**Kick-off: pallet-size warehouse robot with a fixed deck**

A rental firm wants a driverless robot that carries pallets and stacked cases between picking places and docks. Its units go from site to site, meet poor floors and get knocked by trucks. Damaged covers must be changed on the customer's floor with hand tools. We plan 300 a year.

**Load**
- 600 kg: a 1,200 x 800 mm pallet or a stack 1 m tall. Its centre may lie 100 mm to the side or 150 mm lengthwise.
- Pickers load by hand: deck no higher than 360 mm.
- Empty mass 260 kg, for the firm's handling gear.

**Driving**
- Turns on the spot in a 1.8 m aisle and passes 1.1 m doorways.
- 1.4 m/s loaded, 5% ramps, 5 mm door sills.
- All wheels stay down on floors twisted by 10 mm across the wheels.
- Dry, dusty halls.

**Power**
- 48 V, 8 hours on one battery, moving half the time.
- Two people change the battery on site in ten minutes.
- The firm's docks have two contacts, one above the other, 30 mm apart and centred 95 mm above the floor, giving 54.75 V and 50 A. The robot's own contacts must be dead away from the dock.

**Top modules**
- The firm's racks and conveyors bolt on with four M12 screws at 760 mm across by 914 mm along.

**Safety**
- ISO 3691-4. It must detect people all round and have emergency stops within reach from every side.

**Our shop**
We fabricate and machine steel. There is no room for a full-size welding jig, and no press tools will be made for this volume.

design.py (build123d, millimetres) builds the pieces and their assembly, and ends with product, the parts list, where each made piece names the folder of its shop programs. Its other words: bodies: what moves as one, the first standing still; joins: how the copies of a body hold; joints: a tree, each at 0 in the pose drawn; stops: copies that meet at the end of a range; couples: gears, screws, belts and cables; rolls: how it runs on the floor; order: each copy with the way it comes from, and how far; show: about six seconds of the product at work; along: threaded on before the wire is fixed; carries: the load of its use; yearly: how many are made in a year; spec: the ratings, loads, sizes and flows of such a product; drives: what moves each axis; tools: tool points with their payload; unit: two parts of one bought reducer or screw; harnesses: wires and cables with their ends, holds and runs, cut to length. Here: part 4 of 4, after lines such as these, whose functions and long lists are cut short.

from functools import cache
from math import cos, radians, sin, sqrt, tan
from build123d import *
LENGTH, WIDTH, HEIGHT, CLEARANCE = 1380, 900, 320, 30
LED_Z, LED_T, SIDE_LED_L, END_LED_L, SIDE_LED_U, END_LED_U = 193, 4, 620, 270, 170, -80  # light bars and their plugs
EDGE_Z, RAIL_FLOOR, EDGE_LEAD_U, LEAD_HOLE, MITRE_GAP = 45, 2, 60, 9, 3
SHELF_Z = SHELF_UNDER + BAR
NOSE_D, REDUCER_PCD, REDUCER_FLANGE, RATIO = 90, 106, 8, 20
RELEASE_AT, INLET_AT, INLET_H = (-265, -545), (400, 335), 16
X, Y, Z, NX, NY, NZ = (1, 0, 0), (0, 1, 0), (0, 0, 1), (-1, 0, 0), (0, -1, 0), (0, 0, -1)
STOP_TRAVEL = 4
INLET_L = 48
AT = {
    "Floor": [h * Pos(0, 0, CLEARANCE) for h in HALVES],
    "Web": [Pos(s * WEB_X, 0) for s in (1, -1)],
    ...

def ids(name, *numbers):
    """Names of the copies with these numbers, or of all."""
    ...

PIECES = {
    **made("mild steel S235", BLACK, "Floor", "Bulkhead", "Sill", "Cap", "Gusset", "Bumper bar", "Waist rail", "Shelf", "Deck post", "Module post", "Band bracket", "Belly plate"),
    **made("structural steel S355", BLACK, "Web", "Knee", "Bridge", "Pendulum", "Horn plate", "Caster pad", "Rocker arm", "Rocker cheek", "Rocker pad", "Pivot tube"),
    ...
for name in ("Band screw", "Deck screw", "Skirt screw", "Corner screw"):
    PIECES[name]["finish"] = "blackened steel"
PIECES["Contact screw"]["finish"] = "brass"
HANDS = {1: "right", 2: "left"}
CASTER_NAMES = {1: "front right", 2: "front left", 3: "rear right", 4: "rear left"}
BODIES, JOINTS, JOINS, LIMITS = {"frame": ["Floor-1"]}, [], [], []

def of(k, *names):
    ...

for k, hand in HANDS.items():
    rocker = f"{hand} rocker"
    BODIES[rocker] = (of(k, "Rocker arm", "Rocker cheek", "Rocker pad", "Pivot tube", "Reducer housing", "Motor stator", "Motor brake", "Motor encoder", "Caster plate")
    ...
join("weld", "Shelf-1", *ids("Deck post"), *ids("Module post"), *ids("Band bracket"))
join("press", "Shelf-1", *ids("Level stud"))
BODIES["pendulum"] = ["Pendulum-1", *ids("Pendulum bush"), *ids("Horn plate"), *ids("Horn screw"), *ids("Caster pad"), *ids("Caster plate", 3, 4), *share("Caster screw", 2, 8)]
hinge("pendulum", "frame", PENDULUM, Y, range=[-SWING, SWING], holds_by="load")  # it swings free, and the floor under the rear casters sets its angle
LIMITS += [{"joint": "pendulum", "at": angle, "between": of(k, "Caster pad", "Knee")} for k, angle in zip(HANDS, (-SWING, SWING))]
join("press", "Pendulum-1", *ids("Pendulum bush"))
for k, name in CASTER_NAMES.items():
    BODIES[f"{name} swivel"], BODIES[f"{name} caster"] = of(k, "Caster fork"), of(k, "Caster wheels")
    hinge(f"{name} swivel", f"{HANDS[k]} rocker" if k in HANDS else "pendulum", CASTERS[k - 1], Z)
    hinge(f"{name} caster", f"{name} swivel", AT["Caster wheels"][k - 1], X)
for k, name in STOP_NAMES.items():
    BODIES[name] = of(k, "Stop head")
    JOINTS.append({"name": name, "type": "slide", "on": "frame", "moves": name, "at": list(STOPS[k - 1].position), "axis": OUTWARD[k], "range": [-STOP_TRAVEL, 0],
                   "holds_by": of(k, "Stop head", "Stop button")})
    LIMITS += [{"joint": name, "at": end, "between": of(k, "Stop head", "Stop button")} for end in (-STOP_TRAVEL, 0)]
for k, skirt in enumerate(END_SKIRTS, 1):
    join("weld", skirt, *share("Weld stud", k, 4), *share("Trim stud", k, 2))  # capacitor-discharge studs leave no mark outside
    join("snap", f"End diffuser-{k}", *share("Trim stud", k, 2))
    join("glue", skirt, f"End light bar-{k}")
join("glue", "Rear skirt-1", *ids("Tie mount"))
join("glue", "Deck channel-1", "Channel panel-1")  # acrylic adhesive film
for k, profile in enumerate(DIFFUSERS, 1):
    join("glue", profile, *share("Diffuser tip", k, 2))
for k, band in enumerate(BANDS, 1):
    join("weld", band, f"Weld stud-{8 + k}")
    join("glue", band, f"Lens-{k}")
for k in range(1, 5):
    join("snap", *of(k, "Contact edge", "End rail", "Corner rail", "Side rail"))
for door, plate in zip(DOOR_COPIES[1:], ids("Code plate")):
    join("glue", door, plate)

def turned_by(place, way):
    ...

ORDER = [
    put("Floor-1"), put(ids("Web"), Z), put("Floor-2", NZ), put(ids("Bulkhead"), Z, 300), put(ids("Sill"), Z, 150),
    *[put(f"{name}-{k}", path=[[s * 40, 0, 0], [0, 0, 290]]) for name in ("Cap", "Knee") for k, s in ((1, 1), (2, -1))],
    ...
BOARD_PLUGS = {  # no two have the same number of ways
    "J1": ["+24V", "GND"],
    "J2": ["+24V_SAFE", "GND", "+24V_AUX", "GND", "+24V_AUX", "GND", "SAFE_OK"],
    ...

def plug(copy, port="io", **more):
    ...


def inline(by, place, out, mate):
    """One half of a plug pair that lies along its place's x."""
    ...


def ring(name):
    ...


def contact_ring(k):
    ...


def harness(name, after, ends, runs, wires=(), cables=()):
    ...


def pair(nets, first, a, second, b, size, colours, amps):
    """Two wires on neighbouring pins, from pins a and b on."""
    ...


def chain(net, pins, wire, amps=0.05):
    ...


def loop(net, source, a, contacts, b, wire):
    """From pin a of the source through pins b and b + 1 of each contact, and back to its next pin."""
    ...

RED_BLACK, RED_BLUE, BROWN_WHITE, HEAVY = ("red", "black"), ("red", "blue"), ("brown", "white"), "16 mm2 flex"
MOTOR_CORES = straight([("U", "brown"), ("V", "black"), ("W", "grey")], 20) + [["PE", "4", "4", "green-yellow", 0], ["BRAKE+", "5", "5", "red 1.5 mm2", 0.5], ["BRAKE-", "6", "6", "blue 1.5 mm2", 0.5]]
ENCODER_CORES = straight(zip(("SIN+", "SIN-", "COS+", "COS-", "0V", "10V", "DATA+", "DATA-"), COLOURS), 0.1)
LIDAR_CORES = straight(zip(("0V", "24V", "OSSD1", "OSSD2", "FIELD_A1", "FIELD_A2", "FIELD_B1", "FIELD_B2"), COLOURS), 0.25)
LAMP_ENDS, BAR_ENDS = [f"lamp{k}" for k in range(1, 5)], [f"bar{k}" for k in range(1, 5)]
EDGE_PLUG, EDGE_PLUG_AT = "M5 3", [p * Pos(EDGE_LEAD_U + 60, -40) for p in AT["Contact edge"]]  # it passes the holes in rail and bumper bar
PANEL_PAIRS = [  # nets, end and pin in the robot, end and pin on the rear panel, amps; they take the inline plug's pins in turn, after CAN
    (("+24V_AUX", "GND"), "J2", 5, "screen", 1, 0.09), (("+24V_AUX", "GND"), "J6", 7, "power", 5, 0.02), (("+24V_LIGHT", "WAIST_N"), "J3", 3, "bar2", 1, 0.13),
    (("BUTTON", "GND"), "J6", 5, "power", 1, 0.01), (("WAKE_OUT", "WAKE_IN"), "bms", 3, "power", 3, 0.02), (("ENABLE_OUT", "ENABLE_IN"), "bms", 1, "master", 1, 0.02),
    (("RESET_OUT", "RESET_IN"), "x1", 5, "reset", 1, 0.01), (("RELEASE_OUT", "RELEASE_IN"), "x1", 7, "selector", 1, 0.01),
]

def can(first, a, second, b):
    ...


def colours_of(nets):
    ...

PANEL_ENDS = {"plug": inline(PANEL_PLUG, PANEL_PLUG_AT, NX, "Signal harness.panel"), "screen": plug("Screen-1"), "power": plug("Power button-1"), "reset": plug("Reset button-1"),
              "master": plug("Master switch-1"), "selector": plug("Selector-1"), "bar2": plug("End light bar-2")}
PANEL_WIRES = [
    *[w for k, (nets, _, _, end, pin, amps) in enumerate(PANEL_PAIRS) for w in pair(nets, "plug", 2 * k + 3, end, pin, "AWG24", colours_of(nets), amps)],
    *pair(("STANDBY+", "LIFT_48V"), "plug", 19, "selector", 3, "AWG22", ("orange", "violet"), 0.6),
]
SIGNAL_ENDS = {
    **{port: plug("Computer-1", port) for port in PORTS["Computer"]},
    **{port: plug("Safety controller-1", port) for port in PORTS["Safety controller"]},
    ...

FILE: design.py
SIGNAL_WIRES = [
    # Supplies
    *pair(("+24V", "GND"), "24V", 1, "J1", 1, "AWG20", RED_BLACK, 3.7), *pair(("+12V", "GND_12V"), "12V", 1, "io", 1, "AWG20", ("yellow", "black"), 3.2),
    *pair(("+24V_SAFE", "GND"), "J2", 1, "x1", 1, "AWG22", RED_BLACK, 1), *pair(("+24V_AUX", "GND"), "J2", 3, "net power", 1, "AWG24", RED_BLACK, 0.13),
    *pair(("+5V", "GND"), "J5", 5, "imu", 1, "AWG24", ("orange", "black"), 0.06),
    *[w for k in HANDS for w in pair(("+24V_DRIVE", "GND"), "J6", 2 * k - 1, f"drive{k}", 7, "AWG22", RED_BLACK, 0.75)],
    # Lights, sound and rear panel
    *[w for ref, ends, amps in (("J3", BAR_ENDS, 0.3), ("J4", LAMP_ENDS, 0.02)) for k, end in enumerate(ends) if end not in PANEL_ENDS
      for w in pair(("+24V_LIGHT", BOARD_PLUGS[ref][2 * k + 1] + ">RETURN" * (ref == "J4")), ref, 2 * k + 1, end, 1, "AWG24", RED_BLUE, amps)],
    *pair(("SPEAKER+", "SPEAKER-"), "io", 5, "speaker", 1, "AWG24", ("grey", "violet"), 0.6),
    *[w for k, (nets, end, pin, _, _, amps) in enumerate(PANEL_PAIRS) for w in pair(nets, end, pin, "panel", 2 * k + 3, "AWG24", colours_of(nets), amps)],
    # Brake release
    ["STANDBY+", "bms.7", "panel.19", "AWG22 orange", 0.6], ["LIFT_48V", "panel.20", "lift.1", "AWG22 violet", 0.6], ["STANDBY-", "bms.8", "lift.2", "AWG22 black", 0.6],
    *chain("LIFT+", ["lift.3", "drive1.9", "drive2.9"], "AWG24 violet", 1), *chain("LIFT-", ["lift.4", "drive1.10", "drive2.10"], "AWG24 grey", 1),
    # Safety circuits
    ["SAFE_OK", "J2.7", "x1.3", "AWG24 white", 0.01], ["DOCKED", "J6.10", "x1.4", "AWG24 grey", 0.01], *loop("DOCK", "x1", 9, ["dock"], 1, "AWG24 brown"),
    *[w for channel, n in (("A", 1), ("B", 3)) for w in loop(f"STOP_{channel}", "x2", n, [f"stop{k}" for k in (2, 3, 1, 4)], n, "AWG24 yellow")],
    *[w for k in range(1, 5) for w in pair((f"EDGE{k}_OUT", f"EDGE{k}_IN"), "x2", 3 + 2 * k, f"edge{k}", 1, "AWG26", BROWN_WHITE, 0.01)],
    *[w for k in (1, 2) for w in pair((f"K{k}+", f"K{k}-"), "x3", 2 * k - 1, f"coil{k + 1}", 1, "AWG24", RED_BLUE, 0.09)],
    ["CHARGE_OK", "x3.5", "coil1.1", "AWG24 red", 0.09], ["CHARGE_N", "J6.9", "coil1.2", "AWG24 blue", 0.09],
    *loop("STOP_MIRROR", "x3", 6, ["coil2", "coil3"], 3, "AWG24 white"), *loop("CHARGE_MIRROR", "x3", 8, ["coil1"], 3, "AWG24 grey"),
    *[w for k, (net, colour) in enumerate((("STO1", "orange"), ("STO2", "orange"), ("QUICK_STOP", "violet"), ("GND", "black")))
      for w in chain(net, [f"x3.{10 + k}", f"drive1.{3 + k}", f"drive2.{3 + k}"], f"AWG26 {colour}")],
]
SIGNAL_CABLES = [
    can("bms", 5, "panel", 1), can("panel", 1, "io", 3), can("io", 3, "J5", 1), can("J5", 3, "imu", 3), can("imu", 3, "drive1", 1), can("drive1", 1, "drive2", 1),
    *[{"kind": "USB cable", "d": 4, "from": f"usb{k}", "to": end, "amps": 0.4} for k, end in enumerate(("eye2", "eye3", "eye1", "depth1", "depth2"))],
    *[{"kind": "Cat6", "d": 4.5, "from": f"net lan{k}", "to": end} for k, end in enumerate(("lidar2 lan", "lidar1 lan", "lan"))],
    *[{"kind": "coax", "d": 2.8, "from": f"wlan{k}", "to": f"aerial{k}"} for k in (1, 2)],
    *[{"kind": "8x0.25 cable", "d": 6.3, "from": f"x{3 + k}", "to": f"lidar{k} safety", "cores": [[f"LIDAR{k}_{net}", *rest] for net, *rest in LIDAR_CORES]} for k in (1, 2)],
    *[{"kind": "6x0.14 screened twisted pair cable", "d": 5, "from": f"monitor{k}", "to": "x6",
       "cores": [[f"{hand.upper()}_{net}", pin, str(int(pin) + 5 * (k - 1)), colour, 0.01] for net, pin, _, colour, _ in ENCODER_CORES[:5]]} for k, hand in HANDS.items()],
]


def sleeved(*via, cover="braid"):
    return {"via": list(via), "cover": cover}


# Runs: ends and ties in turn, with the cut length between them and the points that the fitter leads them by.
# Loose wires that bend over a plate's cut edge run in corrugated conduit.
# Leads to doors and skirts have a loop, so that the cover comes off far enough to unplug them.
# Like plugs of unlike duty are out of each other's reach: each drive's tails are tied on its own side, and the charge coil's tail ends at its own contactor.
MOTOR_LENGTHS, ENCODER_LENGTHS, EDGE_LEAD = (200, 200), (250, 270), 55
BATTERY_RUNS = [
    ["pack", 225, [-72, -552, 75], [-25, -535, 50], "bp3", 171, "bp2", 86, "bp1"], sleeved("bp1", 376, [0, -115, 58], [0, 0, 58], [0, 115, 58], "fp1"), ["fp1", 86, "fp2"],
    ["fp2", 215, [5, 320, 62], [75, 360, 90], "plus"], ["fp2", 99, "minus"],
]
DRIVE_RUNS = {"right": [["plus", 290, [-60, 370, 125], [40, 338, 160], "drive"], ["minus", 270, [-45, 315, 100], [40, 325, 155], "drive"]],
              "left": [["plus", 170, [-95, 375, 125], [-90, 340, 160], "drive"], ["minus", 160, [-80, 315, 105], "drive"]]}
CONVERTER_RUNS = [["plus", 215, [100, 290, 105], "24V"], ["24V", 185, [0, 241, 115], "12V"], ["minus", 150, [-102, 280, 100], "12V"]]
CHARGE_RUNS = [["stud", 270, [70, 580, 130], [10, 600, 115], [-20, 650, 110], "contact"],
               sleeved("stud", 410, [-146, 440, 62], [-150, 520, 75], [-160, 590, 135], [-140, 660, 90], "contact", cover="conduit 10")]
SOCKET_RUNS = [["socket", 145, [315, 358, 252], "inlet"], sleeved("inlet", 390, [130, 375, 245], [50, 370, 200], [50, 410, 125], "plus", cover="conduit 10"),
               sleeved("inlet", 450, [130, 365, 245], [20, 365, 200], [-20, 425, 120], "minus", cover="conduit 10")]
PANEL_RUNS = [
    sleeved("plug", 195, [-172, -665, 110], [-165, -625, 155], "m1"), ["m1", 96, "m2", 101, "m3"],
    ["m1", 115, [-150, -602, 138], "reset"], ["m1", 110, [-60, -595, 135], "screen"], ["m2", 90, [15, -582, 150], "master"], ["m2", 125, [55, -580, 152], "selector"],
    ["m3", 115, [128, -605, 135], "power"], ["m3", 115, [120, -570, 160], [105, -550, 188], "bar2"],
]
SIGNAL_RUNS = [
    # Spine
    sleeved("s0", 81, "s1", 73, "t1", 81, "t2", 81, "t3", 71, "t4", 63, "t5", 72, "s2", 71, "s3", 121, "s4", 141, "s5", 141, "s6", 81, "s7", cover="spiral"),
    # Tray and middle of the shelf
    ["usb0", 120, "t5"], ["usb1", 135, "t5"], ["usb2", 115, "t4"], ["usb3", 125, "t4"], ["usb4", 140, "t4"],
    ["lan", 120, "t3"], ["wlan1", 140, "t3"], ["io", 160, "t3"], ["wlan2", 130, "t1"],
    ["x1", 145, "t4"], ["x2", 150, "t5"], sleeved("x3", 155, "s2", cover="conduit 7"), ["x4", 175, "t2"], ["x5", 170, "s2"], ["x6", 155, "t5"],
    ["J1", 125, "t3"], ["J2", 135, "t3"], ["J3", 150, "t3"], ["J4", 130, "t2"], ["J5", 135, "t2"], ["J6", 155, "t2"],
    ["net lan0", 175, "s4"], ["net lan1", 95, "s2"], ["net lan2", 125, "t5"], ["net power", 110, "s2"], ["imu", 105, "s2"],
    # Right wing
    sleeved("s3", 115, "vr", 131, "wr"), ["wr", 280, [280, 70, 275], [290, 0, 290], [350, 25, 280], "eye3"], sleeved("wr", 140, "wr4", 126, "wr5", 195, "wr6", 215, "lamp1"),
    sleeved("wr", 145, "wr3", 146, "wr2", 146, "wr1", 214, "wr0", 215, "lamp4"), sleeved("wr2", 190, [335, -215, 270], [375, -215, 285], "stop4"), sleeved("wr2", 300, [300, -180, 250], [265, -230, 235], [260, -215, 190], [300, -170, LED_Z], "bar4"),
    # Left wing
    sleeved("s3", 115, "vl", 131, "wl"), ["wl", 310, [-275, 60, 270], [-290, -30, 285], [-375, -25, 271], "eye2"], sleeved("wl", 140, "wl4", 126, "wl5", 195, "wl6", 215, "lamp3"),
    sleeved("wl", 145, "wl3", 146, "wl2", 146, "wl1", 214, "wl0", 215, "lamp2"),
    sleeved("wl", 290, [-290, 130, 275], [-330, 215, 285], "stop3"), sleeved("wl", 340, [-265, 140, 252], [-250, 225, 235], [-265, 225, 200], [-300, 170, LED_Z], "bar3"), ["wl0", 115, "speaker"],
    # Power bay
    sleeved("s4", 220, [50, 215, 232], [75, 213, 150], "24V", cover="conduit 6"), sleeved("s4", 220, [-50, 215, 232], [-75, 213, 150], "12V", cover="conduit 6"),
    *[run for k, tie, s in ((1, "dr", 1), (2, "dl", -1))
      for run in (sleeved("s4", 145, tie, cover="conduit 12"), sleeved(tie, 175, [s * 75, 360, 205], f"drive{k}"), [tie, 205, [s * 70, 385, 215], f"monitor{k}"])],
    # Front
    ["s7", 190, [0, 570, 262], [-40, 600, 292], [0, 625, 278], "stop1"], ["s7", 155, "depth1"], ["s7", 155, "depth2"], ["s7", 95, "fr0", 111, "fr1", 175, [270, 615, 285], "aerial1"],
    ["s7", 95, "fl0", 111, "fl1"], ["fl1", 165, "lidar2 safety"], ["fl1", 135, "lidar2 lan"], sleeved("s6", 290, [-60, 490, 245], [-125, 470, 220], [-110, 510, LED_Z], "bar1"),
    sleeved("s6", 305, [70, 495, 240], [165, 535, 185], "front drop", 130, "fq1", 111, "fq2"),
    ["fq1", 290, [40, 585, 60], [-30, 570, 110], [-15, 590, 148], "eye1"], ["fq1", 95, "coil1"], ["fq1", 135, "coil2"], ["fq2", 90, "coil3"],
    sleeved("front drop", 165, [185, 620, 50], "edge1", cover="conduit 6"), ["fq2", 111, "fq3", 130, [-178, 625, 42], "edge2"], ["front drop", 240, [160, 600, 70], [125, 570, 100], [135, 590, 116], "dock"],
    # Rear
    ["s0", 190, [0, -570, 262], [40, -600, 292], [0, -625, 278], "stop2"], ["s0", 95, "bl0", 111, "bl1", 175, [-270, -615, 285], "aerial2"], ["bl1", 90, "lift"],
    ["s0", 95, "br0", 111, "br1"], ["br1", 165, "lidar1 safety"], ["br1", 135, "lidar1 lan"],

    sleeved("s0", 310, [-35, -562, 254], [-145, -545, 248], [-170, -545, 210], "rear drop"), sleeved("rear drop", 120, [-165, -555, 165], "bms"), sleeved("rear drop", 75, "panel"),
    sleeved("rear drop", 160, [-185, -620, 50], "edge3", cover="conduit 6"), ["rear drop", 130, "bq1", 111, "bq2", 111, "bq3", 130, [178, -625, 42], "edge4"],
]
HARNESSES = [
    *[harness(f"{hand.title()} {name} cable", "Plate screw-1", {"motor": plug(f"{unit}-{k}", port), "drive": plug(f"Servo drive-{k}", name)}, [["motor", lengths[k - 1], "drive"]],
              cables=[{"kind": kind, "d": d, "from": "drive", "to": "motor", "cores": [[f"{hand.upper()}_{net}", *rest] for net, *rest in cores]}])
      for k, hand in HANDS.items() for name, unit, port, kind, d, cores, lengths in (
          ("motor", "Motor stator", "power", "6x3.3 screened robot cable", 12, MOTOR_CORES, MOTOR_LENGTHS),
          ("encoder", "Motor encoder", "signal", "8x0.14 screened robot cable", 6, ENCODER_CORES, ENCODER_LENGTHS))],
    harness("Battery cable", "Plate screw-1", {"pack": plug("Battery-1", "power", after="Battery latch-1"), "plus": ring("battery plus"), "minus": ring("battery minus")}, BATTERY_RUNS,
            [["BAT+", "pack.1", "plus.1", f"{HEAVY} red", 50], ["BAT-", "pack.2", "minus.1", f"{HEAVY} black", 50]]),
    *[harness(f"{hand.title()} drive supply", "Plate screw-1", {"plus": ring(f"{hand} plus"), "minus": ring(f"{hand} minus"), "drive": plug(f"Servo drive-{k}", "supply")}, DRIVE_RUNS[hand],
              [[f"{hand.upper()}_48V", "plus.1", "drive.1", "AWG12 silicone red", 18], ["BAT-", "minus.1", "drive.2", "AWG12 silicone black", 18]]) for k, hand in HANDS.items()],
    harness("Converter supply", "Plate screw-1", {"plus": ring("control plus"), "minus": ring("control minus"), "24V": plug("Control converter-1", "in"), "12V": plug("Computer converter-1", "in")},
            CONVERTER_RUNS, [["AUX+", "plus.1", "24V.1", "AWG18 red", 3.1], ["AUX+", "24V.2", "12V.1", "AWG18 red", 1], ["BAT-", "minus.1", "12V.3", "AWG18 black", 3.1], ["BAT-", "12V.4", "24V.3", "AWG18 black", 2.1]]),
    harness("Socket leads", "Plate screw-1", {"plus": ring("socket plus"), "minus": ring("socket minus"),
                                              "socket": {"on": "Charge socket-1", "by": "lead", "at": [INLET_AT[0] - INLET_L / 2, INLET_AT[1], SHELF_Z + INLET_H / 2], "out": NX, "row": NY, "pitch": 16}},
            SOCKET_RUNS, [["PLUS_BAR", "socket.1", "plus.1", f"{HEAVY} red", 50], ["BAT-", "socket.2", "minus.1", f"{HEAVY} black", 50]]),
    harness("Charge plus", "Front skirt-1", {"stud": ring("charge plus"), "contact": contact_ring(1)}, CHARGE_RUNS[:1], [["CHARGE+", "contact.1", "stud.1", f"{HEAVY} red", 50]]),
    harness("Charge minus", "Front skirt-1", {"stud": ring("charge minus"), "contact": contact_ring(4)}, CHARGE_RUNS[1:], [["BAT-", "contact.1", "stud.1", f"{HEAVY} black", 50]]),
    harness("Signal harness", "Tray screw-1", SIGNAL_ENDS, SIGNAL_RUNS, SIGNAL_WIRES, SIGNAL_CABLES),
    harness("Rear panel", "End light bar-2", PANEL_ENDS, PANEL_RUNS, PANEL_WIRES, [can("plug", 1, "screen", 3)]),
    *[harness(f"Edge lead {k}", f"Contact edge-{k}",
              {"edge": {"on": f"Contact edge-{k}", "by": "lead", "at": list((p * Pos(EDGE_LEAD_U, -9)).position), "out": turned_by(p, NY), "row": X, "pitch": 1.5},
               "plug": inline(EDGE_PLUG, EDGE_PLUG_AT[k - 1], NX, f"Signal harness.edge{k}")},
              [["edge", EDGE_LEAD, "plug"]], pair((f"EDGE{k}_OUT", f"EDGE{k}_IN"), "edge", 1, "plug", 1, "AWG26", BROWN_WHITE, 0.01)) for k, p in enumerate(AT["Contact edge"], 1)],
]

RUN = 1500
product = {
    "name": "Warehouse autonomous mobile robot, fixed deck, 600 kg",
    "yearly": 300,
    "pieces": PIECES, "bodies": BODIES, "joins": JOINS, "joints": JOINTS, "stops": LIMITS,
    "couples": [{"follows": f"{hand} rotor", "drive": f"{hand} wheel", "ratio": RATIO, "between": of(k, "Reducer input", "Reducer output"), "unit": True} for k, hand in HANDS.items()],
    # 2.39 N m x 20 x 0.94; the drive's 40 A give twice that
    "drives": [{"joint": f"{hand} wheel", "by": of(k, "Motor stator", "Motor rotor"), "rated": 45, "peak": 90, "speed": 900, "brake": True} for k, hand in HANDS.items()],
    "rolls": {"along": Y, "wheels": [[f"{hand} wheel", f"Tread-{k}"] for k, hand in HANDS.items()] + [[f"{name} caster", f"Caster wheels-{k}"] for k, name in CASTER_NAMES.items()]},
    "tools": [{"on": "Load plate-1", "at": [0, 0, HEIGHT], "payload_kg": 600}],
    "carries": [{"on": ids("Load plate"), "newtons": 5890}],
    "harnesses": HARNESSES,
    "order": ORDER,
    "show": [{"light": True, "seconds": 0.4}, {"move": {"roll": RUN}, "seconds": 2.3},
             {"move": {f"{name} swivel": 180 for name in CASTER_NAMES.values()}, "seconds": 0.7},
             {"move": {"roll": 0}, "seconds": 2.3}, {"move": {"rear stop": -STOP_TRAVEL}, "seconds": 0.3}],
    "spec": {"size": [LENGTH + 62, WIDTH + 62, HEIGHT], "grams": 260000, "volts": 48, "run_hours": 8},  # size over the stop buttons
}
